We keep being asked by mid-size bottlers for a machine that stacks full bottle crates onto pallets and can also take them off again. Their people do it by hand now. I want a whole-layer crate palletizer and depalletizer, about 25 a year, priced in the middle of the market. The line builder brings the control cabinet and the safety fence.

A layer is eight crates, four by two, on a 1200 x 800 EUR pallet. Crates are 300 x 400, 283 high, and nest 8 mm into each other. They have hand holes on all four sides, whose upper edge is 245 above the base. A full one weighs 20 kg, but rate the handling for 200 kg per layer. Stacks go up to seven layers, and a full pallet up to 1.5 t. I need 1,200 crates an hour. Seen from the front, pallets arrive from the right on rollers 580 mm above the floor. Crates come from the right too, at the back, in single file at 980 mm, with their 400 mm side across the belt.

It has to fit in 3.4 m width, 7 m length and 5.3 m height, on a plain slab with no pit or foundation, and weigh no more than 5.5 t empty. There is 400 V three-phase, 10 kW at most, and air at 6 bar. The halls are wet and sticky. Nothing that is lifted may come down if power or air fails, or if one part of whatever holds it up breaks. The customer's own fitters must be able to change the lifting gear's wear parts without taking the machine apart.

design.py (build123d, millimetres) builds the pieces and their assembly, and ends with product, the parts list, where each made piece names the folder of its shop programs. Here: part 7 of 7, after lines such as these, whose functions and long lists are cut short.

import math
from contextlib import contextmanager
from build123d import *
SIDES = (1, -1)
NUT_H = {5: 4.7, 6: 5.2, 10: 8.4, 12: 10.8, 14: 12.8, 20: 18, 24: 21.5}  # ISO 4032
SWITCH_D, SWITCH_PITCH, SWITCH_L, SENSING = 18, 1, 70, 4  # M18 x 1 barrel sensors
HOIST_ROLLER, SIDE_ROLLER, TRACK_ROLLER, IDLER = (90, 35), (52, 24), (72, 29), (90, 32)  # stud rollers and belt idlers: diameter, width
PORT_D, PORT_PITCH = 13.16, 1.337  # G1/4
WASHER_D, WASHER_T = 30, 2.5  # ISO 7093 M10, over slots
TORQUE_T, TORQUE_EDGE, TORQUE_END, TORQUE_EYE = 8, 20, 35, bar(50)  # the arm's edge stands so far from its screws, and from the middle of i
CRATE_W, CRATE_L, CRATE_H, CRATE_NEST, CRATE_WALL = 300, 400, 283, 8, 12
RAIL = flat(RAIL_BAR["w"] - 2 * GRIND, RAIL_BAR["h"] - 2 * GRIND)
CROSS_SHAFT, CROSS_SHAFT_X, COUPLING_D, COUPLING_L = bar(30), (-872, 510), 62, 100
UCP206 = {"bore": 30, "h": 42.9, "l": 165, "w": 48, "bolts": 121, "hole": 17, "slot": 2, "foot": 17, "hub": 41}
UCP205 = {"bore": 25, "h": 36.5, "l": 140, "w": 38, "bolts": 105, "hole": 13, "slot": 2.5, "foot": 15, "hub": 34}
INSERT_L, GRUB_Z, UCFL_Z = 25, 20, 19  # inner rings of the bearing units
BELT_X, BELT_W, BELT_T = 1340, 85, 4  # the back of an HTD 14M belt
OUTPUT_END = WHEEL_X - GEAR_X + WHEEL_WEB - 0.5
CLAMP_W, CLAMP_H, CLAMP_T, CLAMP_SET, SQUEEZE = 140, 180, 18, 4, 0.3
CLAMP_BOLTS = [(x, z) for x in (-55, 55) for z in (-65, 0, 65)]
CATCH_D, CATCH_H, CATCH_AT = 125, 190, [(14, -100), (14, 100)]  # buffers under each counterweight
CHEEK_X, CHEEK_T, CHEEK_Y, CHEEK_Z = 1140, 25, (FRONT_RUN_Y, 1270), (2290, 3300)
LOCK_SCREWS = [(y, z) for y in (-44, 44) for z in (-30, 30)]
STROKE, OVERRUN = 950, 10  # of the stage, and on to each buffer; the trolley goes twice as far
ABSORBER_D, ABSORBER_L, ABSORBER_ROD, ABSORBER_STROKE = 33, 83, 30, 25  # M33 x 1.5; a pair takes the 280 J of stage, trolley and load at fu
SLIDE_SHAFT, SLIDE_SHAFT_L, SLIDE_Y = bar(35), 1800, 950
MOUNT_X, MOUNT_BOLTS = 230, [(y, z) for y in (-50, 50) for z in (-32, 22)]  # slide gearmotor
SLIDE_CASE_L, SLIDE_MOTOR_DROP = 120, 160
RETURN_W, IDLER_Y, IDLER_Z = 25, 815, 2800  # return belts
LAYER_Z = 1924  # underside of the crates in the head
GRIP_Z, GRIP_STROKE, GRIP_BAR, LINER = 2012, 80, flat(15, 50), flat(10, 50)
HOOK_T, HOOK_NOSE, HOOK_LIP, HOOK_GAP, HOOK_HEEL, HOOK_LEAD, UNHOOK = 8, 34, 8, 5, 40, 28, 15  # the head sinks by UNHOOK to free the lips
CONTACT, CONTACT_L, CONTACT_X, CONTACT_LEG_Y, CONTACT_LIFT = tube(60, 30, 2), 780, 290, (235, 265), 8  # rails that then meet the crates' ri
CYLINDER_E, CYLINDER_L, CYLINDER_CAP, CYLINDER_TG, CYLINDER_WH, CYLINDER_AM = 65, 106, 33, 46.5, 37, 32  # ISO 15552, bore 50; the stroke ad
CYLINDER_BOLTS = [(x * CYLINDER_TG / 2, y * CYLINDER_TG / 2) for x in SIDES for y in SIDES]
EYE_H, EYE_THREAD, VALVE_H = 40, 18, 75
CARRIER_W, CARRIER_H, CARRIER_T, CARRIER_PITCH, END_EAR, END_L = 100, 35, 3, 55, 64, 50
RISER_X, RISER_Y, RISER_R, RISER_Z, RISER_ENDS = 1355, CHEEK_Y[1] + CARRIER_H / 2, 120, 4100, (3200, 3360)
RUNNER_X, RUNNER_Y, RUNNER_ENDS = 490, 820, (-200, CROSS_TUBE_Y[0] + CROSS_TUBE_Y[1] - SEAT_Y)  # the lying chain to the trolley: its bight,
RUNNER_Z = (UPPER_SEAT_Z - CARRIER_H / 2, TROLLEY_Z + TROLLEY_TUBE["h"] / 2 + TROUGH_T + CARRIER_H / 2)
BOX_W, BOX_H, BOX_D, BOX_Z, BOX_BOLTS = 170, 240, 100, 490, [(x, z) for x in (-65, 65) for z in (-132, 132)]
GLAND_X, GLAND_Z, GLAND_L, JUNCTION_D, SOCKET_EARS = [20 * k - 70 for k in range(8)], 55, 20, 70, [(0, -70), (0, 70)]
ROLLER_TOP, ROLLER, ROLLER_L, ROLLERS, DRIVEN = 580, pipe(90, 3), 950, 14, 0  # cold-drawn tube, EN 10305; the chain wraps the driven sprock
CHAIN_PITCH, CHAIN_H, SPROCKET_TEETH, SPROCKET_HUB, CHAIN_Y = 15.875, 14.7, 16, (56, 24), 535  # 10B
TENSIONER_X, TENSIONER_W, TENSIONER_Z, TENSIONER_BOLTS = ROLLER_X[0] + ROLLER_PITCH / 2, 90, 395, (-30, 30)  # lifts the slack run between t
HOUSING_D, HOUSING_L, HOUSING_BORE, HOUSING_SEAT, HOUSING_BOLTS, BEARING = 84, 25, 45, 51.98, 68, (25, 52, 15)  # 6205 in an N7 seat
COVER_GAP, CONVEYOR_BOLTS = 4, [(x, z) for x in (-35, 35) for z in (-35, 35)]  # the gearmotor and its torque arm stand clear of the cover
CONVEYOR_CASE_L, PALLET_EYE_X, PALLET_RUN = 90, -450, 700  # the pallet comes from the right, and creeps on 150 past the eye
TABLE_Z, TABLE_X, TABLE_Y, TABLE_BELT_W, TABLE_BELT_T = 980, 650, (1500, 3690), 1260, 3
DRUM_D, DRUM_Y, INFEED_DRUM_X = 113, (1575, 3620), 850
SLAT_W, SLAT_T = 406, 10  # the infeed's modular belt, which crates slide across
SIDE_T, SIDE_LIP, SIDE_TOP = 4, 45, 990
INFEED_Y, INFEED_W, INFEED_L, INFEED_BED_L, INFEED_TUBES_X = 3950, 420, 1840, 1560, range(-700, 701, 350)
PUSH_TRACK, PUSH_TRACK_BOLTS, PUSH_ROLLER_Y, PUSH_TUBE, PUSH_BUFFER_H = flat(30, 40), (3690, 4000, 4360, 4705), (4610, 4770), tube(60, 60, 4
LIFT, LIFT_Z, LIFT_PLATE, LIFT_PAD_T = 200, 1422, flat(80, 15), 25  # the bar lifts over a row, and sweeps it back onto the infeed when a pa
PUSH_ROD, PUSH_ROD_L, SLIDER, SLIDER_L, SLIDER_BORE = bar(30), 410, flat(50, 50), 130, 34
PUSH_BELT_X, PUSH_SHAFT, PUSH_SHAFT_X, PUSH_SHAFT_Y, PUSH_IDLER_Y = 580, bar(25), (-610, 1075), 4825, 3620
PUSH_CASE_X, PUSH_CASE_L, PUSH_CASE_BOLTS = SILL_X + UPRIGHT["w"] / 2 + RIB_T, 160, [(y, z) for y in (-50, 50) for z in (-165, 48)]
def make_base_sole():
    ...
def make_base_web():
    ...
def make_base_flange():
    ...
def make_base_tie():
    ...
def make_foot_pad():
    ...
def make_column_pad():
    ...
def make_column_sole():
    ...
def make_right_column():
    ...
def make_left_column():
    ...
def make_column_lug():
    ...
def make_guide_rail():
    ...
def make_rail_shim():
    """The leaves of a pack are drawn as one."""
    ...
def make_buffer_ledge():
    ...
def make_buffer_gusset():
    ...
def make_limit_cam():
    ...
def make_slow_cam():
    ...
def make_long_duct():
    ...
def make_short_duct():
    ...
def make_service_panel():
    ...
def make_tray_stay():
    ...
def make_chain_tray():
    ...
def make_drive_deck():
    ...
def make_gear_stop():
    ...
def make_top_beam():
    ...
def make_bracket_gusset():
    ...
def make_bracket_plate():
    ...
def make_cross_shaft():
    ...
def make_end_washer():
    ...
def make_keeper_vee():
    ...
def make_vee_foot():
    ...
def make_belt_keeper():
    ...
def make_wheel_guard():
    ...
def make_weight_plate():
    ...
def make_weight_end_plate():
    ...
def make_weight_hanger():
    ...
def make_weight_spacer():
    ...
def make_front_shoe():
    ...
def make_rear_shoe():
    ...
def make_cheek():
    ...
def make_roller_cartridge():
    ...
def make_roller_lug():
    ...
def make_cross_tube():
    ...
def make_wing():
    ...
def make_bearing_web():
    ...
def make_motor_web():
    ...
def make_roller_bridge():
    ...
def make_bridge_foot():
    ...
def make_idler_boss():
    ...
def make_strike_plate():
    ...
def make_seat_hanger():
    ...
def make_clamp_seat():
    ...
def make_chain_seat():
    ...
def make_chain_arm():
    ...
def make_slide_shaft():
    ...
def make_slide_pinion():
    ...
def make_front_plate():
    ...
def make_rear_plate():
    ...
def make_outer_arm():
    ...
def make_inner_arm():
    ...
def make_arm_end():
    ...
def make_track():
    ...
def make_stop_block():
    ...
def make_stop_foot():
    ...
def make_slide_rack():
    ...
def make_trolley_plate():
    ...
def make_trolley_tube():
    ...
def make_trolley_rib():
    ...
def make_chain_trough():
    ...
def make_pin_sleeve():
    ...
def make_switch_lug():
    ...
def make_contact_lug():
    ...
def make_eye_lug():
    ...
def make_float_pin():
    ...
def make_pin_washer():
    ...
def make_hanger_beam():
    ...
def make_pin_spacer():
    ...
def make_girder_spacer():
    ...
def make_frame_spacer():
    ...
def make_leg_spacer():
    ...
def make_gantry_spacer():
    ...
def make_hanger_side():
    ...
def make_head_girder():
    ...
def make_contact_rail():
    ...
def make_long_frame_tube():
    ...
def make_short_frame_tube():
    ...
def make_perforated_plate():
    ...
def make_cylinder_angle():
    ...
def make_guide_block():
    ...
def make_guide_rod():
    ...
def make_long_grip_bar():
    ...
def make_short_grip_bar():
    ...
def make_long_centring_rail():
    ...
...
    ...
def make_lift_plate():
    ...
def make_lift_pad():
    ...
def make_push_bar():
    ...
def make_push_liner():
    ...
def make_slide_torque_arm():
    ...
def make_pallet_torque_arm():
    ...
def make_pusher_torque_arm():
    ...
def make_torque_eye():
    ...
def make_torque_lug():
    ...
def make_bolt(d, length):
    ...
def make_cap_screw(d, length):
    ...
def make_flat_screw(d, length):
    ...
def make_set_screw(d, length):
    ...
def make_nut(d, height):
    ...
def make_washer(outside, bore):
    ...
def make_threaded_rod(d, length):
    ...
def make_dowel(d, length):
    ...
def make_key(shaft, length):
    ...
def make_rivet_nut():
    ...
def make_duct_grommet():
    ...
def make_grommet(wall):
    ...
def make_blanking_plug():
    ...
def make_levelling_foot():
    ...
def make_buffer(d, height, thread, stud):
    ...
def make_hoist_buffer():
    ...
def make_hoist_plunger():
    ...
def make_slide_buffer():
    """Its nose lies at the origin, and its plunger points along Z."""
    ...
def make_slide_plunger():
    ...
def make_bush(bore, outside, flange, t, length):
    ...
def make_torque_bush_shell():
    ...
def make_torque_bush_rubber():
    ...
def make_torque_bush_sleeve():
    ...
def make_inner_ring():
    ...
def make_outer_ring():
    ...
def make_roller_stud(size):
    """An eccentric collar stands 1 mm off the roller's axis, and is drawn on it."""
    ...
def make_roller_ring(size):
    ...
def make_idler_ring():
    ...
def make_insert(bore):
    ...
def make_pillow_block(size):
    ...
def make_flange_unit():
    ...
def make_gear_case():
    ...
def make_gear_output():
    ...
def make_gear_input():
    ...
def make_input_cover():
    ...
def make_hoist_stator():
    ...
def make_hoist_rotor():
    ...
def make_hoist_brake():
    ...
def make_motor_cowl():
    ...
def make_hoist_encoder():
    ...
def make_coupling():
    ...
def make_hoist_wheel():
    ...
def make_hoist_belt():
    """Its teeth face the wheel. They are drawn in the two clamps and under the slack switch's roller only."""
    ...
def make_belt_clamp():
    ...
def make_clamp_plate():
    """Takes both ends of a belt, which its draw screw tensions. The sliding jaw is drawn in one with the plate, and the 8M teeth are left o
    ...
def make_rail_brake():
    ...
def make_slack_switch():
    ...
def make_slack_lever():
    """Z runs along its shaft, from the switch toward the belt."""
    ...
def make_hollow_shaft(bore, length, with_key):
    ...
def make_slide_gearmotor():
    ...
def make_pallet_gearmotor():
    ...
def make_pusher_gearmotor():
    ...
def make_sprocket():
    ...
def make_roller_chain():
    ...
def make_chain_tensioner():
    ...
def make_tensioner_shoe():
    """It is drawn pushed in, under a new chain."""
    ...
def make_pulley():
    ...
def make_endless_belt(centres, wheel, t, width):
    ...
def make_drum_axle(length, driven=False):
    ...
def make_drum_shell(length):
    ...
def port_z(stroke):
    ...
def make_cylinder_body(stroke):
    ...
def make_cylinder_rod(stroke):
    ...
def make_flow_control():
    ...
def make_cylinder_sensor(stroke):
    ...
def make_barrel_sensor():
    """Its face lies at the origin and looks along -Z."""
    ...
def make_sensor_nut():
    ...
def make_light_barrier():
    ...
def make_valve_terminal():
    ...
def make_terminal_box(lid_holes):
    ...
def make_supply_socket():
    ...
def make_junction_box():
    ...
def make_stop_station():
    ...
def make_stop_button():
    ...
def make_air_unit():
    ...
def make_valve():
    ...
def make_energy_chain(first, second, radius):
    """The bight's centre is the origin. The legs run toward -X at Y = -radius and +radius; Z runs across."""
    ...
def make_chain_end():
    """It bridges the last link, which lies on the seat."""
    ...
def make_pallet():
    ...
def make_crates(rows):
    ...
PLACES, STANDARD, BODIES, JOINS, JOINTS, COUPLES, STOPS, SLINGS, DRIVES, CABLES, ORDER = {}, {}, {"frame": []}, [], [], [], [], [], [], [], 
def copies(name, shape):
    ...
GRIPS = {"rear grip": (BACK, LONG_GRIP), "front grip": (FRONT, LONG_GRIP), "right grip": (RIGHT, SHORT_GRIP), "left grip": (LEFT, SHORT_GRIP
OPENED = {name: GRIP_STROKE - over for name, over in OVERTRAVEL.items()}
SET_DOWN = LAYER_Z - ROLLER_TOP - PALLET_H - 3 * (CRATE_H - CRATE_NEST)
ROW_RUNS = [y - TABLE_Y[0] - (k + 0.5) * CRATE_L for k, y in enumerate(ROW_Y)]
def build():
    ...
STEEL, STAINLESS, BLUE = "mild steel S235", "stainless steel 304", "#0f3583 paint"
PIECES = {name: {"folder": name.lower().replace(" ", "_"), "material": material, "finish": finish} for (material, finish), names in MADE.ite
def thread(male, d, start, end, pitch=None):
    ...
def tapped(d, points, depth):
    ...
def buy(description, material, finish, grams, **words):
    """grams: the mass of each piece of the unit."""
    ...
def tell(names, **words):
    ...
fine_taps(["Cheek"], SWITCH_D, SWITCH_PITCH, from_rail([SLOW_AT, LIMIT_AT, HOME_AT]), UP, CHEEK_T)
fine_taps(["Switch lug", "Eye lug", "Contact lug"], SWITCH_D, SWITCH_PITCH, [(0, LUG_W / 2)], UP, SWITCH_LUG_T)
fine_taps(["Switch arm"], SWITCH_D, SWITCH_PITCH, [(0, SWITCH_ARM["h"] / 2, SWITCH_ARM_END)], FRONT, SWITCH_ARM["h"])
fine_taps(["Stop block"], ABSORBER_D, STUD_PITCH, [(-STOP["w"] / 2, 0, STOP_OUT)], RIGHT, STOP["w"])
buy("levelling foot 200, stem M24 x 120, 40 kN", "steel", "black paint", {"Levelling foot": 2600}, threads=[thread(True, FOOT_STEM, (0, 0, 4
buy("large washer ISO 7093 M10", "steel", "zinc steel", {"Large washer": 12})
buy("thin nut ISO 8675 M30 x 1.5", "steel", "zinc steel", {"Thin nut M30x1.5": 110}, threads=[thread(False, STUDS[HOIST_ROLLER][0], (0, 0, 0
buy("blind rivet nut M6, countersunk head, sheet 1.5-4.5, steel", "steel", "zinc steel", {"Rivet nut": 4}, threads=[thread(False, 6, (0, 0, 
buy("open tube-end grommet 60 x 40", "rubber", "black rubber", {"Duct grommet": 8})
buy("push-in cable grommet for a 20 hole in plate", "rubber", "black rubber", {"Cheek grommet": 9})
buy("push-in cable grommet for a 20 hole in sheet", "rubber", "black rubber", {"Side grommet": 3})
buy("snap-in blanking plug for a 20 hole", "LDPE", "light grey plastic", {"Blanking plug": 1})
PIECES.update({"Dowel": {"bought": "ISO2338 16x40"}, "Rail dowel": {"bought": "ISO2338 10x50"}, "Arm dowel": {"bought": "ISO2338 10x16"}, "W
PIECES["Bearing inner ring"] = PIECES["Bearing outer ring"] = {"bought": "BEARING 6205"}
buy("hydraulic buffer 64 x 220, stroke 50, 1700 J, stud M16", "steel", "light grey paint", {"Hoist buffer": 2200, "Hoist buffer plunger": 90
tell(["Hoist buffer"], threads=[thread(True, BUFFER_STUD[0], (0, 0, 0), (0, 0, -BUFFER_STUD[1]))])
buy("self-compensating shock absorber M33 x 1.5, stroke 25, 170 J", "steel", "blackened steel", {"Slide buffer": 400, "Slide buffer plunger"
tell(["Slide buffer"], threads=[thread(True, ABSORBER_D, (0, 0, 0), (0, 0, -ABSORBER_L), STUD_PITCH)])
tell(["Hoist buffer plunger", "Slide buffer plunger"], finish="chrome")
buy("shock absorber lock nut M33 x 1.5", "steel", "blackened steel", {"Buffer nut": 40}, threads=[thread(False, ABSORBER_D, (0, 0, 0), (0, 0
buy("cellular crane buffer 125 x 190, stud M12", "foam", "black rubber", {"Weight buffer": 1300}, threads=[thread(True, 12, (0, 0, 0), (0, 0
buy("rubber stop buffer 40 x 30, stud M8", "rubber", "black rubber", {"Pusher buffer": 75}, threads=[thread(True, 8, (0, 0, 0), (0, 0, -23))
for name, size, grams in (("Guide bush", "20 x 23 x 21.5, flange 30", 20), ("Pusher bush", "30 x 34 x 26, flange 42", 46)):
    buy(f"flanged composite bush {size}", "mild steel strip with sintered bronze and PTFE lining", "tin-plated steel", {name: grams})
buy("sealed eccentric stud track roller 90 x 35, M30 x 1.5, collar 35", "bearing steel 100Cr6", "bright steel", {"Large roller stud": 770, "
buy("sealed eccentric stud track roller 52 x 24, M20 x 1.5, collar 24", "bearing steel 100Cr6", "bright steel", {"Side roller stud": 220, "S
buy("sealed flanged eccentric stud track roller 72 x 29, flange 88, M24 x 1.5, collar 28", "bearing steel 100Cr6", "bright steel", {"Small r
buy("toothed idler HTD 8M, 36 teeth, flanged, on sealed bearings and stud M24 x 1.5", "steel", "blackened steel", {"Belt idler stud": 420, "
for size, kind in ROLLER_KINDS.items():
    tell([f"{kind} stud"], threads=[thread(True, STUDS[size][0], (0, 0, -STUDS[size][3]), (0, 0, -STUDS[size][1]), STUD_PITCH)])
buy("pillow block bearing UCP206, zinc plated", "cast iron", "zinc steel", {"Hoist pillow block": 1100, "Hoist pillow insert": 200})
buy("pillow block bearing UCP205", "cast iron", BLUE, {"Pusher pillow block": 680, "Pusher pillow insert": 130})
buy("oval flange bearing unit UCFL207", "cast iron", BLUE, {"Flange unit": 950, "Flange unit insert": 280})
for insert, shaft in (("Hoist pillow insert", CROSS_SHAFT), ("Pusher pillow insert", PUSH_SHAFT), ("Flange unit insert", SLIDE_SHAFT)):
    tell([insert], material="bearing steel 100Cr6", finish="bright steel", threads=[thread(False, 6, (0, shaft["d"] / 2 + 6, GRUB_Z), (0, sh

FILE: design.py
buy("helical gearbox i = 30.5, 1550 N m, with brake motor 400 V 5.5 kW 11 A 1455 rpm, thermal protector, 60 N m spring brake, multiturn encoder and second shaft end", "cast iron", BLUE,
    {"Drive gear case": 50000, "Drive gear output": 8000, "Hoist stator": 30000, "Hoist rotor": 14000, "Hoist brake": 7000, "Motor cowl": 1200, "Hoist encoder": 1500})
buy("helical gearbox i = 30.5, 1550 N m, with input shaft 30", "cast iron", BLUE, {"Idle gear case": 50000, "Idle gear output": 8000, "Idle gear input": 1800, "Input cover": 3000})
tell(["Drive gear output", "Idle gear output", "Idle gear input", "Hoist rotor"], material="alloy steel 42CrMo4", finish="bright steel")
tell(["Drive gear output", "Idle gear output"], threads=[thread(False, 20, (0, 0, OUTPUT_END), (0, 0, OUTPUT_END - 42))])
tell(["Hoist stator", "Hoist encoder"], material="aluminium")
buy("torsionally stiff shaft coupling 62 x 100, bores 30 with keyway, 160 N m", "steel", "bright steel", {"Coupling": 1600},
    threads=[thread(False, 8, (0, COUPLING_D / 2, s * COUPLING_L / 4), (0, CROSS_SHAFT["d"] / 2, s * COUPLING_L / 4)) for s in SIDES])
buy("timing pulley HTD 14M, 72 teeth, for 85 wide, flanged, bore 60, keyway 18", "steel C45", "zinc steel", {"Hoist wheel": 29000})
buy("open timing belt HTD 14M, 85 wide, steel cords, 14 kN", "rubber", "black rubber", {"Hoist belt": 2900}, flexible=True)
buy("toothed belt clamp plate 14M for 85 wide, tapped M10", "steel", "zinc steel", {"Belt clamp": 2600}, threads=tapped(10, CLAMP_BOLTS, BELT_T + CLAMP_T))
buy("toothed belt tensioning clamp 8M for 25 wide, with draw screw", "aluminium", "anodised aluminium", {"Clamp plate": 190})
buy(f"pneumatic rail brake, pads set for a {RAIL['h']:g} mm rail, spring applied, 8 kN, released at 5 bar", "steel", "black paint", {"Rail brake": 3200}, threads=tapped(10, LOCK_SCREWS, 20))
buy("safety position switch EN 50041, 2 NC positive opening, 24 V, with sprung roller lever", "zinc", "dark grey paint", {"Slack switch": 330, "Slack lever": 110})
tell(["Slack lever"], material="steel", finish="zinc steel")
buy("parallel-shaft gearbox i = 30 with brake motor 400 V 1.5 kW 3.3 A, thermal protector and encoder, hollow shaft 35 with clamp ring", "cast iron", BLUE, {"Slide gearmotor": 41000, "Slide gearmotor shaft": 1300})
buy("bevel gearbox i = 33 with brake motor 400 V 0.75 kW 1.8 A, thermal protector and encoder, hollow shaft 25 with clamp ring", "aluminium", BLUE, {"Pallet gearmotor": 20000, "Pallet gearmotor shaft": 800})
buy("helical gearbox i = 17 with brake motor 400 V 0.75 kW 1.8 A, thermal protector and encoder, hollow shaft 25 with clamp ring", "aluminium", BLUE, {"Pusher gearmotor": 23000, "Pusher gearmotor shaft": 1000})
tell(["Slide gearmotor shaft", "Pallet gearmotor shaft", "Pusher gearmotor shaft"], material="steel C45", finish="bright steel")
tell(["Slide gearmotor"], threads=tapped(10, MOUNT_BOLTS, 18))
tell(["Pusher gearmotor"], threads=tapped(10, PUSH_CASE_BOLTS, 18))
tell(["Pallet gearmotor"], threads=[thread(False, 8, (*p, TORQUE_T), (*p, TORQUE_T + 20)) for p in CONVEYOR_BOLTS])
buy("rubber-metal bush 14 x 35 x 30/36, 60 Shore A, 2.5 kN radial", "steel", "zinc steel", {"Torque bush shell": 38, "Torque bush rubber": 14, "Torque bush sleeve": 63})
tell(["Torque bush rubber"], material="rubber NR", finish="black rubber")
buy("open timing belt HTD 8M, 25 wide, 3544 long, steel cords", "rubber", "black rubber", {"Return belt": 560}, flexible=True)
buy("open timing belt HTD 8M, 25 wide, 2696 long, steel cords", "rubber", "black rubber", {"Pusher belt": 430}, flexible=True)
buy("timing pulley HTD 8M, 36 teeth, flanged, bore 25, keyway 8", "steel", "blackened steel", {"Pulley": 1500}, threads=[thread(False, 6, (SPROCKET_HUB[0] / 2, 0, GRUB_Z + 4), (15.8, 0, GRUB_Z + 4))])
buy("sprocket 10B-1, 16 teeth, bore 25, keyway 8", "steel C45", "steel", {"Sprocket": 560}, threads=[thread(False, 6, (SPROCKET_HUB[0] / 2, 0, GRUB_Z - 4), (15.8, 0, GRUB_Z - 4))])
buy("roller chain 10B-1, simplex, 354 pitches", "steel", "grey steel", {"Roller chain": 5300})
buy("automatic spring chain tensioner for 10B-1, 250 N, travel 40", "steel", "zinc steel", {"Chain tensioner": 600, "Tensioner shoe": 120})
tell(["Chain tensioner"], threads=tapped(6, [(x, 0) for x in TENSIONER_BOLTS], 20))
tell(["Tensioner shoe"], material="HDPE", finish="black plastic")
for conveyor, span, drum_grams in (("Table", 2 * TABLE_X, 13000), ("Infeed", INFEED_W, 4500)):
    buy(f"drum motor 113 x {span}, 400 V 0.55 kW 1.4 A with thermal protector, 0.3 m/s", "steel", "zinc steel", {f"{conveyor} motor axle": 7000 + drum_grams // 3, f"{conveyor} motor shell": drum_grams})
    buy(f"tail drum 113 x {span} with sealed bearings", "steel", "zinc steel", {f"{conveyor} tail axle": drum_grams // 2, f"{conveyor} tail shell": drum_grams})
    tell([f"{conveyor} motor axle", f"{conveyor} tail axle"], threads=[thread(False, 12, (0, 0, s * span / 2), (0, 0, s * (span / 2 - 28))) for s in SIDES])
buy("conveyor belt 1260 x 3, spliced in place", "rubber", "black rubber", {"Table belt": 19000}, flexible=True)
buy("flat-top modular mat chain 406 x 10, pitch 25.4, low-friction acetal", "acetal (POM)", "dark grey plastic", {"Infeed belt": 11000})
for (body, rod, reed), stroke in ((("Cylinder body", "Cylinder rod", "Cylinder sensor"), GRIP_STROKE), (("Lift cylinder body", "Lift cylinder rod", "Lift sensor"), LIFT)):
    buy(f"ISO air cylinder 50 x {stroke}, magnetic piston, 1178 N at 6 bar", "aluminium", "anodised aluminium", {body: round(825 + 3.2 * stroke), rod: round(365 + 2.5 * stroke)})
    tell([body], threads=tapped(8, CYLINDER_BOLTS, -16) + [thread(False, PORT_D, (0, CYLINDER_E / 2, z), (0, CYLINDER_E / 2 - 10, z), PORT_PITCH) for z in port_z(stroke)])
    tell([rod], material="chromed steel C45", finish="chrome", threads=[thread(True, 16, (0, 0, CYLINDER_WH), (0, 0, CYLINDER_WH + CYLINDER_AM), 1.5)])
    buy(f"clip-in cylinder position sensor for a stroke of {stroke}, 24 V", "PA6", "black plastic", {reed: stroke // 3})
buy("push-in flow control G1/4, hose 6", "brass", "nickel", {"Flow control": 30}, threads=[thread(True, PORT_D, (0, 0, 0), (0, 0, -8), PORT_PITCH)])
buy("inductive proximity switch M18, 24 V, 8 mm", "brass", "nickel", {"Proximity switch": 60})
buy("fail-safe inductive switch M18, 24 V, two outputs, PL d", "brass", "nickel", {"Safety switch": 70})
buy("diffuse photoelectric sensor M18, 24 V, range set up to 1 m", "brass", "nickel", {"Photo eye": 60})
tell(["Proximity switch", "Safety switch", "Photo eye"], threads=[thread(True, SWITCH_D, (0, 0, 0), (0, 0, SWITCH_L - 12), SWITCH_PITCH)])
buy("sensor lock nut M18 x 1", "brass", "nickel", {"Sensor nut": 8}, threads=[thread(False, SWITCH_D, (0, 0, 0), (0, 0, 4), SWITCH_PITCH)])
buy("diffuse light barrier with background suppression, sender and receiver in one, 24 V, range set up to 1.5 m, with M12 foot", "ABS", "light grey plastic", {"Light barrier": 60}, threads=tapped(12, [(0, 0)], -EYE_THREAD - 6))
buy("valve terminal, four bistable 5/2 valves, two with a 4 bar regulator plate, 24 V, fieldbus with 16 inputs", "aluminium", "anodised aluminium", {"Valve terminal": 900})
buy("terminal box IP65 with clamping cable entry strips, terminals and earth stud", "steel", "light grey paint", {"Table box": 3200})
buy("terminal box IP65 with clamping cable entry strips, terminals and earth stud, lid cut for a socket", "steel", "light grey paint", {"Column box": 3200}, threads=[thread(False, 6, (*p, BOX_D), (*p, BOX_D - 12)) for p in SOCKET_EARS])
buy("heavy-duty modular mains inlet socket, size 24B, 400 V 40 A, 24 V 10 A and signal contacts", "aluminium", "dark grey paint", {"Supply socket": 400})
buy("junction box IP67, 24 V, with fieldbus inputs, safety terminals and air manifold", "aluminium", "dark grey paint", {"Junction box": 650})
buy("3/2 solenoid valve G1/4, 24 V, normally closed, spring return, with quick exhaust", "aluminium", "dark grey paint", {"Brake valve": 300})
buy("monitored safety dump and soft-start valve G1/4, 24 V, two channels, with pressure switch", "aluminium", "dark grey paint", {"Dump valve": 450})
buy("5/3 solenoid valve G1/4, 24 V, closed centre", "aluminium", "dark grey paint", {"Lift valve": 320})
buy("emergency stop station, 40 mm head, 2 NC", "PC", "yellow plastic", {"Stop station": 180, "Stop button": 25})
tell(["Stop button"], finish="red plastic")
buy("shut-off valve and filter regulator G1/4 with gauge, 6 bar", "aluminium", "dark grey paint", {"Air unit": 700})
buy("energy chain 100 x 35, R120", "TPE", "black plastic", {"Riser chain": 1400}, flexible=True)
buy("energy chain 100 x 35, R100", "TPE", "black plastic", {"Runner chain": 1100}, flexible=True)
buy("clip-on end bracket for energy chain 100 x 35", "PA6", "black plastic", {"Chain end": 60})
buy("EUR 1 pallet 1200 x 800", "pine", "pine", {"Pallet": 24000}, prop=True)
buy("layer of eight bottle crates 400 x 300", "HDPE", "#2f6b22 plastic", {"Crate layer": 14400}, prop=True)
buy("row of four bottle crates 400 x 300", "HDPE", "#2f6b22 plastic", {"Crate row": 7200}, prop=True)

if __name__ == "__main__":
    build()
    assembly = Compound(children=[
        *copies("Base sole", make_base_sole()),  # Base sole
        *copies("Base web", make_base_web()),  # Base web
        *copies("Base flange", make_base_flange()),  # Base flange
        *copies("Column pad", make_column_pad()),  # Column pad
        *copies("Foot pad", make_foot_pad()),  # Foot pad
        *copies("Base tie", make_base_tie()),  # Base tie
        *copies("Column sole", make_column_sole()),  # Column sole
        *copies("Right column", make_right_column()),  # Right column
        *copies("Column lug", make_column_lug()),  # Column lug
        *copies("Buffer ledge", make_buffer_ledge()),  # Buffer ledge
        *copies("Buffer gusset", make_buffer_gusset()),  # Buffer gusset
        *copies("Limit cam", make_limit_cam()),  # Limit cam
        *copies("Slow cam", make_slow_cam()),  # Slow cam
        *copies("Long duct", make_long_duct()),  # Long duct
        *copies("Short duct", make_short_duct()),  # Short duct
        *copies("Service panel", make_service_panel()),  # Service panel
        *copies("Tray stay", make_tray_stay()),  # Tray stay
        *copies("Chain tray", make_chain_tray()),  # Chain tray
        *copies("Rail shim", make_rail_shim()),  # Rail shim
        *copies("Guide rail", make_guide_rail()),  # Guide rail
        *copies("Left column", make_left_column()),  # Left column
        *copies("Weight hanger", make_weight_hanger()),  # Weight hanger
        *copies("Weight spacer", make_weight_spacer()),  # Weight spacer
        *copies("Weight plate", make_weight_plate()),  # Weight plate
        *copies("Weight end plate", make_weight_end_plate()),  # Weight end plate
        *copies("Front shoe", make_front_shoe()),  # Front shoe
        *copies("Rear shoe", make_rear_shoe()),  # Rear shoe
        *copies("Cheek", make_cheek()),  # Cheek
        *copies("Cross tube", make_cross_tube()),  # Cross tube
        *copies("Bearing web", make_bearing_web()),  # Bearing web
        *copies("Motor web", make_motor_web()),  # Motor web
        *copies("Seat hanger", make_seat_hanger()),  # Seat hanger
        *copies("Clamp seat", make_clamp_seat()),  # Clamp seat
        *copies("Chain seat", make_chain_seat()),  # Chain seat
        *copies("Chain arm", make_chain_arm()),  # Chain arm
        *copies("Bridge foot", make_bridge_foot()),  # Bridge foot
        *copies("Roller bridge", make_roller_bridge()),  # Roller bridge
        *copies("Roller lug", make_roller_lug()),  # Roller lug
        *copies("Strike plate", make_strike_plate()),  # Strike plate
        *copies("Wing", make_wing()),  # Wing
        *copies("Roller cartridge", make_roller_cartridge()),  # Roller cartridge
        *copies("Trolley plate", make_trolley_plate()),  # Trolley plate
        *copies("Trolley tube", make_trolley_tube()),  # Trolley tube
        *copies("Pin sleeve", make_pin_sleeve()),  # Pin sleeve
        *copies("Contact lug", make_contact_lug()),  # Contact lug
        *copies("Trolley rib", make_trolley_rib()),  # Trolley rib
        *copies("Chain trough", make_chain_trough()),  # Chain trough
        *copies("Switch lug", make_switch_lug()),  # Switch lug
        *copies("Inner arm", make_inner_arm()),  # Inner arm
        *copies("Arm end", make_arm_end()),  # Arm end
        *copies("Track", make_track()),  # Track
        *copies("Idler boss", make_idler_boss()),  # Idler boss
        *copies("Slide rack", make_slide_rack()),  # Slide rack
        *copies("Front plate", make_front_plate()),  # Front plate
        *copies("Outer arm", make_outer_arm()),  # Outer arm
        *copies("Rear plate", make_rear_plate()),  # Rear plate
        *copies("Stop foot", make_stop_foot()),  # Stop foot
        *copies("Stop block", make_stop_block()),  # Stop block
        *copies("Slide pinion", make_slide_pinion()),  # Slide pinion
        *copies("Slide shaft", make_slide_shaft()),  # Slide shaft
        *copies("Long frame tube", make_long_frame_tube()),  # Long frame tube
        *copies("Short frame tube", make_short_frame_tube()),  # Short frame tube
        *copies("Head girder", make_head_girder()),  # Head girder
        *copies("Contact rail", make_contact_rail()),  # Contact rail
        *copies("Cylinder angle", make_cylinder_angle()),  # Cylinder angle
        *copies("Frame spacer", make_frame_spacer()),  # Frame spacer
        *copies("Valve pad", make_valve_pad()),  # Valve pad
        *copies("Eye arm", make_eye_arm()),  # Eye arm
        *copies("Guide block", make_guide_block()),  # Guide block
        *copies("Long grip bar", make_long_grip_bar()),  # Long grip bar
        *copies("Hook", make_hook()),  # Hook
        *copies("Guide rod", make_guide_rod()),  # Guide rod
        *copies("Long centring rail", make_long_centring_rail()),  # Long centring rail
        *copies("Short grip bar", make_short_grip_bar()),  # Short grip bar
        *copies("Short centring rail", make_short_centring_rail()),  # Short centring rail
        *copies("Perforated plate", make_perforated_plate()),  # Perforated plate
        *copies("Hanger beam", make_hanger_beam()),  # Hanger beam
        *copies("Hanger side", make_hanger_side()),  # Hanger side
        *copies("Pin spacer", make_pin_spacer()),  # Pin spacer
        *copies("Girder spacer", make_girder_spacer()),  # Girder spacer
        *copies("Float pin", make_float_pin()),  # Float pin
        *copies("Pin washer", make_pin_washer()),  # Pin washer
        *copies("Top beam", make_top_beam()),  # Top beam
        *copies("Drive deck", make_drive_deck()),  # Drive deck
        *copies("Bracket gusset", make_bracket_gusset()),  # Bracket gusset
        *copies("Bracket plate", make_bracket_plate()),  # Bracket plate
        *copies("Gear stop", make_gear_stop()),  # Gear stop
        *copies("Cross shaft", make_cross_shaft()),  # Cross shaft
        *copies("End washer", make_end_washer()),  # End washer
        *copies("Keeper vee", make_keeper_vee()),  # Keeper vee
        *copies("Vee foot", make_vee_foot()),  # Vee foot
        *copies("Belt keeper", make_belt_keeper()),  # Belt keeper
        *copies("Wheel guard", make_wheel_guard()),  # Wheel guard
        *copies("Rear channel", make_rear_channel()),  # Rear channel
        *copies("Standoff", make_standoff()),  # Standoff
        *copies("Eye lug", make_eye_lug()),  # Eye lug
        *copies("Channel end", make_channel_end()),  # Channel end
        *copies("Chain guide", make_chain_guide()),  # Chain guide
        *copies("Roller tube", make_roller_tube()),  # Roller tube
        *copies("Sprocket journal", make_sprocket_journal()),  # Sprocket journal
        *copies("Plain journal", make_plain_journal()),  # Plain journal
        *copies("Bearing housing", make_bearing_housing()),  # Bearing housing
        *copies("Floating housing", make_floating_housing()),  # Floating housing
        *copies("Drive journal", make_drive_journal()),  # Drive journal
        *copies("Front channel", make_front_channel()),  # Front channel
        *copies("Pallet guide", make_pallet_guide()),  # Pallet guide
        *copies("Guide post", make_guide_post()),  # Guide post
        *copies("Guide tie", make_guide_tie()),  # Guide tie
        *copies("Tie end", make_tie_end()),  # Tie end
        *copies("Chain cover", make_chain_cover()),  # Chain cover
        *copies("Tie flange", make_tie_flange()),  # Tie flange
        *copies("Tie socket", make_tie_socket()),  # Tie socket
        *copies("Tie rod", make_tie_rod()),  # Tie rod
        *copies("Leg plate", make_leg_plate()),  # Leg plate
        *copies("Leg socket", make_leg_socket()),  # Leg socket
        *copies("Guard leg", make_guard_leg()),  # Guard leg
        *copies("Tie clamp", make_tie_clamp()),  # Tie clamp
        *copies("Stay clamp", make_stay_clamp()),  # Stay clamp
        *copies("Front guard", make_front_guard()),  # Front guard
        *copies("Guard prop", make_guard_prop()),  # Guard prop
        *copies("Stay rod", make_stay_rod()),  # Stay rod
        *copies("Table sill", make_table_sill()),  # Table sill
        *copies("Sill tie", make_sill_tie()),  # Sill tie
        *copies("Box panel", make_box_panel()),  # Box panel
        *copies("Table leg", make_table_leg()),  # Table leg
        *copies("Leg spacer", make_leg_spacer()),  # Leg spacer
        *copies("Right table side", make_right_table_side()),  # Right table side
        *copies("Left table side", make_left_table_side()),  # Left table side
        *copies("Slim tie", make_slim_tie()),  # Slim tie
        *copies("Slim leg", make_slim_leg()),  # Slim leg
        *copies("Table anchor", make_table_anchor()),  # Table anchor
        *copies("Outrigger", make_outrigger()),  # Outrigger
        *copies("Table fence", make_table_fence()),  # Table fence
        *copies("Table bed tube", make_table_bed_tube()),  # Table bed tube
        *copies("Table bed", make_table_bed()),  # Table bed
        *copies("Torque fork", make_torque_fork()),  # Torque fork
        *copies("Jack lug", make_jack_lug()),  # Jack lug
        *copies("Rear infeed side", make_rear_infeed_side()),  # Rear infeed side
        *copies("Front infeed side", make_front_infeed_side()),  # Front infeed side
        *copies("Infeed bed tube", make_infeed_bed_tube()),  # Infeed bed tube
        *copies("Infeed bed", make_infeed_bed()),  # Infeed bed
        *copies("Edge strip", make_edge_strip()),  # Edge strip
        *copies("Lane guide", make_lane_guide()),  # Lane guide
        *copies("Queue guide", make_queue_guide()),  # Queue guide
        *copies("Row stop", make_row_stop()),  # Row stop
        *copies("Front post", make_front_post()),  # Front post
        *copies("Rear post", make_rear_post()),  # Rear post
        *copies("Gantry side", make_gantry_side()),  # Gantry side
        *copies("Gantry front", make_gantry_front()),  # Gantry front
        *copies("Gantry rear", make_gantry_rear()),  # Gantry rear
        *copies("Gantry spacer", make_gantry_spacer()),  # Gantry spacer
        *copies("Block pad", make_block_pad()),  # Block pad
        *copies("Mast pad", make_mast_pad()),  # Mast pad
        *copies("Idler lug", make_idler_lug()),  # Idler lug
        *copies("Pusher mount", make_pusher_mount()),  # Pusher mount
        *copies("Switch arm", make_switch_arm()),  # Switch arm
        *copies("Table brace", make_table_brace()),  # Table brace
        *copies("Layer stop", make_layer_stop()),  # Layer stop
        *copies("Stop stiffener", make_stop_stiffener()),  # Stop stiffener
        *copies("Tension block", make_tension_block()),  # Tension block
        *copies("Pusher tube", make_pusher_tube()),  # Pusher tube
        *copies("Pusher plate", make_pusher_plate()),  # Pusher plate
        *copies("Pusher slider", make_pusher_slider()),  # Pusher slider
        *copies("Pusher arm", make_pusher_arm()),  # Pusher arm
        *copies("Lift plate", make_lift_plate()),  # Lift plate
        *copies("Push bar", make_push_bar()),  # Push bar
        *copies("Lift pad", make_lift_pad()),  # Lift pad
        *copies("Push liner", make_push_liner()),  # Push liner
        *copies("Pusher rod", make_pusher_rod()),  # Pusher rod
        *copies("Pusher track", make_pusher_track()),  # Pusher track
        *copies("Pusher shaft", make_pusher_shaft()),  # Pusher shaft
        *copies("Pulley hood", make_pulley_hood()),  # Pulley hood
        *copies("Gantry skirt", make_gantry_skirt()),  # Gantry skirt
        *copies("Gantry fascia", make_gantry_fascia()),  # Gantry fascia
        *copies("Slide torque arm", make_slide_torque_arm()),  # Slide torque arm
        *copies("Pallet torque arm", make_pallet_torque_arm()),  # Pallet torque arm
        *copies("Pusher torque arm", make_pusher_torque_arm()),  # Pusher torque arm
        *copies("Torque eye", make_torque_eye()),  # Torque eye
        *copies("Torque lug", make_torque_lug()),  # Torque lug
        *copies("Levelling foot", make_levelling_foot()),  # Levelling foot
        *copies("Weight buffer", make_buffer(CATCH_D, CATCH_H, 12, 35)),  # Weight buffer
        *copies("Duct grommet", make_duct_grommet()),  # Duct grommet
        *copies("Rail dowel", make_dowel(10, 50)),  # Rail dowel
        *copies("Hoist buffer", make_hoist_buffer()),  # Hoist buffer
        *copies("Hoist buffer plunger", make_hoist_plunger()),  # Hoist buffer plunger
        *copies("Dowel", make_dowel(16, 40)),  # Dowel
        *copies("Large washer", make_washer(WASHER_D, 10.5)),  # Large washer
        *copies("Belt clamp", make_belt_clamp()),  # Belt clamp
        *copies("Large roller stud", make_roller_stud(HOIST_ROLLER)),  # Large roller stud
        *copies("Large roller ring", make_roller_ring(HOIST_ROLLER)),  # Large roller ring
        *copies("Thin nut M30x1.5", make_nut(30, 15)),  # Thin nut M30x1.5
        *copies("Side roller stud", make_roller_stud(SIDE_ROLLER)),  # Side roller stud
        *copies("Side roller ring", make_roller_ring(SIDE_ROLLER)),  # Side roller ring
        *copies("Rail brake", make_rail_brake()),  # Rail brake
        *copies("Slack switch", make_slack_switch()),  # Slack switch
        *copies("Slack lever", make_slack_lever()),  # Slack lever
        *copies("Small roller stud", make_roller_stud(TRACK_ROLLER)),  # Small roller stud
        *copies("Small roller ring", make_roller_ring(TRACK_ROLLER)),  # Small roller ring
        *copies("Belt idler stud", make_roller_stud(IDLER)),  # Belt idler stud
        *copies("Belt idler ring", make_idler_ring()),  # Belt idler ring
        *copies("Proximity switch", make_barrel_sensor()),  # Proximity switch
        *copies("Safety switch", make_barrel_sensor()),  # Safety switch
        *copies("Sensor nut", make_sensor_nut()),  # Sensor nut
        *copies("Junction box", make_junction_box()),  # Junction box
        *copies("Brake valve", make_valve()),  # Brake valve
        *copies("Return belt", make_endless_belt(2 * IDLER_Y, IDLER[0], BELT_T, RETURN_W)),  # Return belt
        *copies("Clamp plate", make_clamp_plate()),  # Clamp plate
        *copies("Blanking plug", make_blanking_plug()),  # Blanking plug
        *copies("Arm dowel", make_dowel(10, 16)),  # Arm dowel
        *copies("Slide buffer", make_slide_buffer()),  # Slide buffer
        *copies("Slide buffer plunger", make_slide_plunger()),  # Slide buffer plunger
        *copies("Buffer nut", make_nut(ABSORBER_D, 8)),  # Buffer nut
        *copies("Slide gearmotor", make_slide_gearmotor()),  # Slide gearmotor
        *copies("Slide gearmotor shaft", make_hollow_shaft(SLIDE_SHAFT["d"], SLIDE_CASE_L, True)),  # Slide gearmotor shaft
        *copies("Torque bush shell", make_torque_bush_shell()),  # Torque bush shell
        *copies("Torque bush rubber", make_torque_bush_rubber()),  # Torque bush rubber
        *copies("Torque bush sleeve", make_torque_bush_sleeve()),  # Torque bush sleeve
        *copies("Flange unit", make_flange_unit()),  # Flange unit
        *copies("Flange unit insert", make_insert(SLIDE_SHAFT["d"])),  # Flange unit insert
        *copies("Cheek grommet", make_grommet(CHEEK_T)),  # Cheek grommet
        *copies("Guide bush", make_bush(20, 23, 30, 1.5, 21.5)),  # Guide bush
        *copies("Cylinder body", make_cylinder_body(GRIP_STROKE)),  # Cylinder body
        *copies("Cylinder rod", make_cylinder_rod(GRIP_STROKE)),  # Cylinder rod
        *copies("Flow control", make_flow_control()),  # Flow control
        *copies("Cylinder sensor", make_cylinder_sensor(GRIP_STROKE)),  # Cylinder sensor
        *copies("Valve terminal", make_valve_terminal()),  # Valve terminal
        *copies("Light barrier", make_light_barrier()),  # Light barrier
        *copies("Drive gear output", make_gear_output()),  # Drive gear output
        *copies("Idle gear output", make_gear_output()),  # Idle gear output
        *copies("Hoist rotor", make_hoist_rotor()),  # Hoist rotor
        *copies("Idle gear input", make_gear_input()),  # Idle gear input
        *copies("Idle gear case", make_gear_case()),  # Idle gear case
        *copies("Input cover", make_input_cover()),  # Input cover
        *copies("Hoist pillow block", make_pillow_block(UCP206)),  # Hoist pillow block
        *copies("Hoist pillow insert", make_insert(CROSS_SHAFT["d"])),  # Hoist pillow insert
        *copies("Coupling", make_coupling()),  # Coupling
        *copies("Washer M14", make_washer(28, 15)),  # Washer M14
        *copies("Drive gear case", make_gear_case()),  # Drive gear case
        *copies("Hoist stator", make_hoist_stator()),  # Hoist stator
        *copies("Hoist brake", make_hoist_brake()),  # Hoist brake
        *copies("Motor cowl", make_motor_cowl()),  # Motor cowl
        *copies("Hoist encoder", make_hoist_encoder()),  # Hoist encoder
        *copies("Hoist wheel", make_hoist_wheel()),  # Hoist wheel
        *copies("Hoist belt", make_hoist_belt()),  # Hoist belt
        *copies("Photo eye", make_barrel_sensor()),  # Photo eye
        *copies("Bearing inner ring", make_inner_ring()),  # Bearing inner ring
        *copies("Bearing outer ring", make_outer_ring()),  # Bearing outer ring
        *copies("Sprocket", make_sprocket()),  # Sprocket
        *copies("Roller chain", make_roller_chain()),  # Roller chain
        *copies("Chain tensioner", make_chain_tensioner()),  # Chain tensioner
        *copies("Tensioner shoe", make_tensioner_shoe()),  # Tensioner shoe
        *copies("Pallet gearmotor shaft", make_hollow_shaft(BEARING[0], CONVEYOR_CASE_L, False)),  # Pallet gearmotor shaft
        *copies("Pallet gearmotor", make_pallet_gearmotor()),  # Pallet gearmotor
        *copies("Rivet nut", make_rivet_nut()),  # Rivet nut
        *copies("Table motor axle", make_drum_axle(2 * TABLE_X, True)),  # Table motor axle
        *copies("Table motor shell", make_drum_shell(2 * TABLE_X)),  # Table motor shell
        *copies("Side grommet", make_grommet(SIDE_T)),  # Side grommet
        *copies("Table tail axle", make_drum_axle(2 * TABLE_X)),  # Table tail axle
        *copies("Table tail shell", make_drum_shell(2 * TABLE_X)),  # Table tail shell
        *copies("Table belt", make_endless_belt(DRUM_Y[1] - DRUM_Y[0], DRUM_D, TABLE_BELT_T, TABLE_BELT_W)),  # Table belt
        *copies("Infeed motor axle", make_drum_axle(INFEED_W, True)),  # Infeed motor axle
        *copies("Infeed motor shell", make_drum_shell(INFEED_W)),  # Infeed motor shell
        *copies("Infeed tail axle", make_drum_axle(INFEED_W)),  # Infeed tail axle
        *copies("Infeed tail shell", make_drum_shell(INFEED_W)),  # Infeed tail shell
        *copies("Infeed belt", make_endless_belt(2 * INFEED_DRUM_X, DRUM_D, SLAT_T, SLAT_W)),  # Infeed belt
        *copies("Pusher bush", make_bush(PUSH_ROD["d"], SLIDER_BORE, 42, 2, 26)),  # Pusher bush
        *copies("Lift cylinder body", make_cylinder_body(LIFT)),  # Lift cylinder body
        *copies("Lift cylinder rod", make_cylinder_rod(LIFT)),  # Lift cylinder rod
        *copies("Lift sensor", make_cylinder_sensor(LIFT)),  # Lift sensor
        *copies("Pusher buffer", make_buffer(40, PUSH_BUFFER_H, 8, 23)),  # Pusher buffer
        *copies("Pusher pillow block", make_pillow_block(UCP205)),  # Pusher pillow block
        *copies("Pusher pillow insert", make_insert(PUSH_SHAFT["d"])),  # Pusher pillow insert
        *copies("Pulley", make_pulley()),  # Pulley
        *copies("Pusher gearmotor shaft", make_hollow_shaft(PUSH_SHAFT["d"], PUSH_CASE_L - 10, True)),  # Pusher gearmotor shaft

        *copies("Pusher gearmotor", make_pusher_gearmotor()),  # Pusher gearmotor
        *copies("Pusher belt", make_endless_belt(PUSH_SHAFT_Y - PUSH_IDLER_Y, IDLER[0], BELT_T, RETURN_W)),  # Pusher belt
        *copies("Table box", make_terminal_box([])),  # Table box
        *copies("Lift valve", make_valve()),  # Lift valve
        *copies("Column box", make_terminal_box(SOCKET_EARS)),  # Column box
        *copies("Supply socket", make_supply_socket()),  # Supply socket
        *copies("Stop station", make_stop_station()),  # Stop station
        *copies("Stop button", make_stop_button()),  # Stop button
        *copies("Air unit", make_air_unit()),  # Air unit
        *copies("Dump valve", make_valve()),  # Dump valve
        *copies("Chain end", make_chain_end()),  # Chain end
        *copies("Riser chain", make_energy_chain(RISER_Z - RISER_ENDS[0], RISER_Z - RISER_ENDS[1], RISER_R)),  # Riser chain
        *copies("Runner chain", make_energy_chain(*[RUNNER_Y - y + END_L / 2 for y in RUNNER_ENDS], (RUNNER_Z[0] - RUNNER_Z[1]) / 2)),  # Runner chain
        *copies("Pallet", make_pallet()),  # Pallet
        *copies("Crate layer", make_crates((-CRATE_L / 2, CRATE_L / 2))),  # Crate layer
        *copies("Crate row", make_crates((0,))),  # Crate row
        *copies("Bolt M6x10", make_bolt(6, 10)),  # Bolt M6x10
        *copies("Bolt M6x12", make_bolt(6, 12)),  # Bolt M6x12
        *copies("Bolt M6x16", make_bolt(6, 16)),  # Bolt M6x16
        *copies("Bolt M6x20", make_bolt(6, 20)),  # Bolt M6x20
        *copies("Bolt M8x16", make_bolt(8, 16)),  # Bolt M8x16
        *copies("Bolt M8x20", make_bolt(8, 20)),  # Bolt M8x20
        *copies("Bolt M8x55", make_bolt(8, 55)),  # Bolt M8x55
        *copies("Bolt M8x65", make_bolt(8, 65)),  # Bolt M8x65
        *copies("Bolt M10x16", make_bolt(10, 16)),  # Bolt M10x16
        *copies("Bolt M10x20", make_bolt(10, 20)),  # Bolt M10x20
        *copies("Bolt M10x25", make_bolt(10, 25)),  # Bolt M10x25
        *copies("Bolt M10x30", make_bolt(10, 30)),  # Bolt M10x30
        *copies("Bolt M10x35", make_bolt(10, 35)),  # Bolt M10x35
        *copies("Bolt M10x70", make_bolt(10, 70)),  # Bolt M10x70
        *copies("Bolt M10x100", make_bolt(10, 100)),  # Bolt M10x100
        *copies("Bolt M12x20", make_bolt(12, 20)),  # Bolt M12x20
        *copies("Bolt M12x30", make_bolt(12, 30)),  # Bolt M12x30
        *copies("Bolt M12x50", make_bolt(12, 50)),  # Bolt M12x50
        *copies("Bolt M14x45", make_bolt(14, 45)),  # Bolt M14x45
        *copies("Bolt M14x70", make_bolt(14, 70)),  # Bolt M14x70
        *copies("Bolt M16x40", make_bolt(16, 40)),  # Bolt M16x40
        *copies("Bolt M16x45", make_bolt(16, 45)),  # Bolt M16x45
        *copies("Bolt M16x65", make_bolt(16, 65)),  # Bolt M16x65
        *copies("Bolt M16x100", make_bolt(16, 100)),  # Bolt M16x100
        *copies("Bolt M20x40", make_bolt(20, 40)),  # Bolt M20x40
        *copies("Cap screw M5x60", make_cap_screw(5, 60)),  # Cap screw M5x60
        *copies("Cap screw M6x10", make_cap_screw(6, 10)),  # Cap screw M6x10
        *copies("Cap screw M6x12", make_cap_screw(6, 12)),  # Cap screw M6x12
        *copies("Cap screw M6x16", make_cap_screw(6, 16)),  # Cap screw M6x16
        *copies("Cap screw M6x20", make_cap_screw(6, 20)),  # Cap screw M6x20
        *copies("Cap screw M8x20", make_cap_screw(8, 20)),  # Cap screw M8x20
        *copies("Cap screw M8x30", make_cap_screw(8, 30)),  # Cap screw M8x30
        *copies("Cap screw M10x40", make_cap_screw(10, 40)),  # Cap screw M10x40
        *copies("Flat screw M6x20", make_flat_screw(6, 20)),  # Flat screw M6x20
        *copies("Flat screw M6x25", make_flat_screw(6, 25)),  # Flat screw M6x25
        *copies("Flat screw M8x25", make_flat_screw(8, 25)),  # Flat screw M8x25
        *copies("Flat screw M8x50", make_flat_screw(8, 50)),  # Flat screw M8x50
        *copies("Flat screw M10x35", make_flat_screw(10, 35)),  # Flat screw M10x35
        *copies("Key 8x7x25", make_key(25, 25)),  # Key 8x7x25
        *copies("Key 8x7x32", make_key(25, 32)),  # Key 8x7x32
        *copies("Key 8x7x40", make_key(25, 40)),  # Key 8x7x40
        *copies("Key 10x8x56", make_key(35, 56)),  # Key 10x8x56
        *copies("Nut M5", make_nut(5, NUT_H[5])),  # Nut M5
        *copies("Nut M6", make_nut(6, NUT_H[6])),  # Nut M6
        *copies("Nut M10", make_nut(10, NUT_H[10])),  # Nut M10
        *copies("Nut M12", make_nut(12, NUT_H[12])),  # Nut M12
        *copies("Nut M14", make_nut(14, NUT_H[14])),  # Nut M14
        *copies("Nut M20", make_nut(20, NUT_H[20])),  # Nut M20
        *copies("Nut M24", make_nut(24, NUT_H[24])),  # Nut M24
        *copies("Set screw M6x6", make_set_screw(6, 6)),  # Set screw M6x6
        *copies("Set screw M6x12", make_set_screw(6, 12)),  # Set screw M6x12
        *copies("Set screw M8x12", make_set_screw(8, 12)),  # Set screw M8x12
        *copies("Set screw M8x16", make_set_screw(8, 16)),  # Set screw M8x16
        *copies("Thin nut M16x1.5", make_nut(16, 8)),  # Thin nut M16x1.5
        *copies("Thin nut M20x1.5", make_nut(20, 10)),  # Thin nut M20x1.5
        *copies("Thin nut M24x1.5", make_nut(24, 12)),  # Thin nut M24x1.5
        *copies("Threaded rod M10x40", make_threaded_rod(10, 40)),  # Threaded rod M10x40
        *copies("Threaded rod M12x260", make_threaded_rod(12, 260)),  # Threaded rod M12x260
        *copies("Threaded rod M12x300", make_threaded_rod(12, 300)),  # Threaded rod M12x300
        *copies("Threaded rod M12x380", make_threaded_rod(12, 380)),  # Threaded rod M12x380
        *copies("Threaded rod M20x390", make_threaded_rod(20, 390)),  # Threaded rod M20x390
    ])
    product = {
        "name": "Two-column crate palletizer and depalletizer",
        "yearly": 25,
        "pieces": {**PIECES, **STANDARD},
        "bodies": BODIES,
        "joins": JOINS,
        "joints": JOINTS,
        "stops": STOPS,
        "couples": COUPLES,
        "slings": SLINGS,
        "drives": DRIVES,
        "tolerances": {"together": [["Arm end", "Front plate"], ["Arm end", "Rear plate"], ["Column sole", "Column pad"]]},
        "tools": [{"on": "Hanger beam-1", "at": [0, 0, LAYER_Z + CRATE_H / 2], "payload_kg": 200}],
        # The cabinet, the safety fence with its door switch and stop buttons, and the feeding line with its crate stopper stand apart, and are left out
        # 400 V 3~ from the cabinet's main switch and 32 A breaker feeds the inverters, through two safety contactors; each motor is earthed by its own cable, and the frame at each terminal box.
        # 24 V 10 A from the cabinet's fused power supply feeds sensors, encoders and fieldbus. Safe 24 V, 2 A, from the safety controller's outputs, feeds every valve coil and nothing else.
        # Air, 6 bar, comes in at the air unit and passes the dump valve, whose two coils and pressure switch have a safety cable of their own.
        # Hoist motor, 11 A, 27 A peak: 7.5 kW inverter, 4 x 4 mm2 in the long duct. Its brake, 400 V 0.3 A: brake contactor, 3 x 1 mm2. Its encoder: the inverter's safe SSI input, screened 8-core.
        # Slide motor, 3.3 A, 7 A peak, and its brake: 2.2 kW inverter and brake contactor, 7 x 1.5 mm2 in the riser chain. Its encoder: that inverter's input, screened 8-core.
        # Both drum motors, 1.4 A each, and the pusher motor, 1.8 A, with brake and encoder: a 1.1 kW inverter each, one hybrid cable to the table's terminal box, 1.5 mm2 from there.
        # Pusher home switch, lift sensor, lift valve, and the light barrier that sees the stage over the table: PLC, through the table's terminal box.
        # The safety cable in the riser chain, 18 x 0.5 mm2, takes both slack switches, the hoist's slow and limit switches and the slide's limit switch to the safety controller, and brings safe 24 V to the carriage.
        # On a slow cam the inverter holds the hoist to a safely limited 0.2 m/s toward that end; a limit cam or a slack switch stops it as a stop button does.
        # The rail brakes' valve is shut without current. Its coil takes safe 24 V through a contact of each slack switch, so that a slack or broken belt vents both brakes at once.
        # Slide home switch: the carriage's junction box, on the fieldbus and 24 V cable in the riser chain.
        # Four grip valves, four cylinder sensors, two head contact switches and four diffuse light barriers: the head's valve terminal, on the fieldbus, 24 V and safe 24 V cable in the runner chain.
        # Each motor's thermal protector is read by its inverter, over two more cores in the motor's cable.
        # Each of the three stop buttons has two contacts to the safety controller. It opens the safety contactors and drops safe 24 V: every drive loses its power, the dump valve vents the air,
        # and motor brakes and rail brakes close by their springs. The hooks' lips keep a hanging layer without air, and the lift valve's closed centre keeps the push bar where it is, but only until air leaks or a hose breaks.
        "cables": CABLES,
        "order": ORDER,
        "show": [
            {"move": {"hoist": -SET_DOWN, "layer": SET_DOWN, "first row": 450, "table drum": 430, "infeed drum": 360}, "seconds": 1},
            {"move": {"hoist": -SET_DOWN - UNHOOK}, "seconds": 0.2},
            {"move": {"hoist": -SET_DOWN - UNHOOK - CONTACT_LIFT, "float": CONTACT_LIFT}, "seconds": 0.1},
            {"move": OPENED, "seconds": 0.4},
            {"move": {"hoist": -SET_DOWN - UNHOOK, "float": 0}, "seconds": 0.1},
            {"move": {"hoist": 0, "pusher": 30}, "seconds": 0.7},
            {"move": {"slide": STROKE, "pusher": 930, "second row": 900, "table drum": 870}, "seconds": 1.5},
            {"move": {"pusher": 900, "bar lift": LIFT}, "seconds": 0.3},
            {"move": {"pusher": 0, "first row": ROW_RUNS[0], "second row": ROW_RUNS[1], "table drum": 1790}, "seconds": 1.1},
            {"move": {"hoist": TABLE_Z - LAYER_Z - UNHOOK, "bar lift": 0, "pallet": PALLET_RUN, f"pallet roller {DRIVEN + 1}": -890}, "seconds": 1.2},
            {"move": {"hoist": TABLE_Z - LAYER_Z - UNHOOK - CONTACT_LIFT, "float": CONTACT_LIFT}, "seconds": 0.1},
            {"move": {name: 0 for name in GRIPS}, "seconds": 0.4},
        ],
        "carries": [{"on": [f"Hook-{k + 1}" for k in range(len(PLACES["Hook"]))], "newtons": 2000}, {"on": [f"Roller tube-{k + 1}" for k in range(4, 10)], "newtons": 15000}],
        "spec": {"grams": 4300000, "volts": 400, "watts": 10000},  # the mass is an estimate
    }
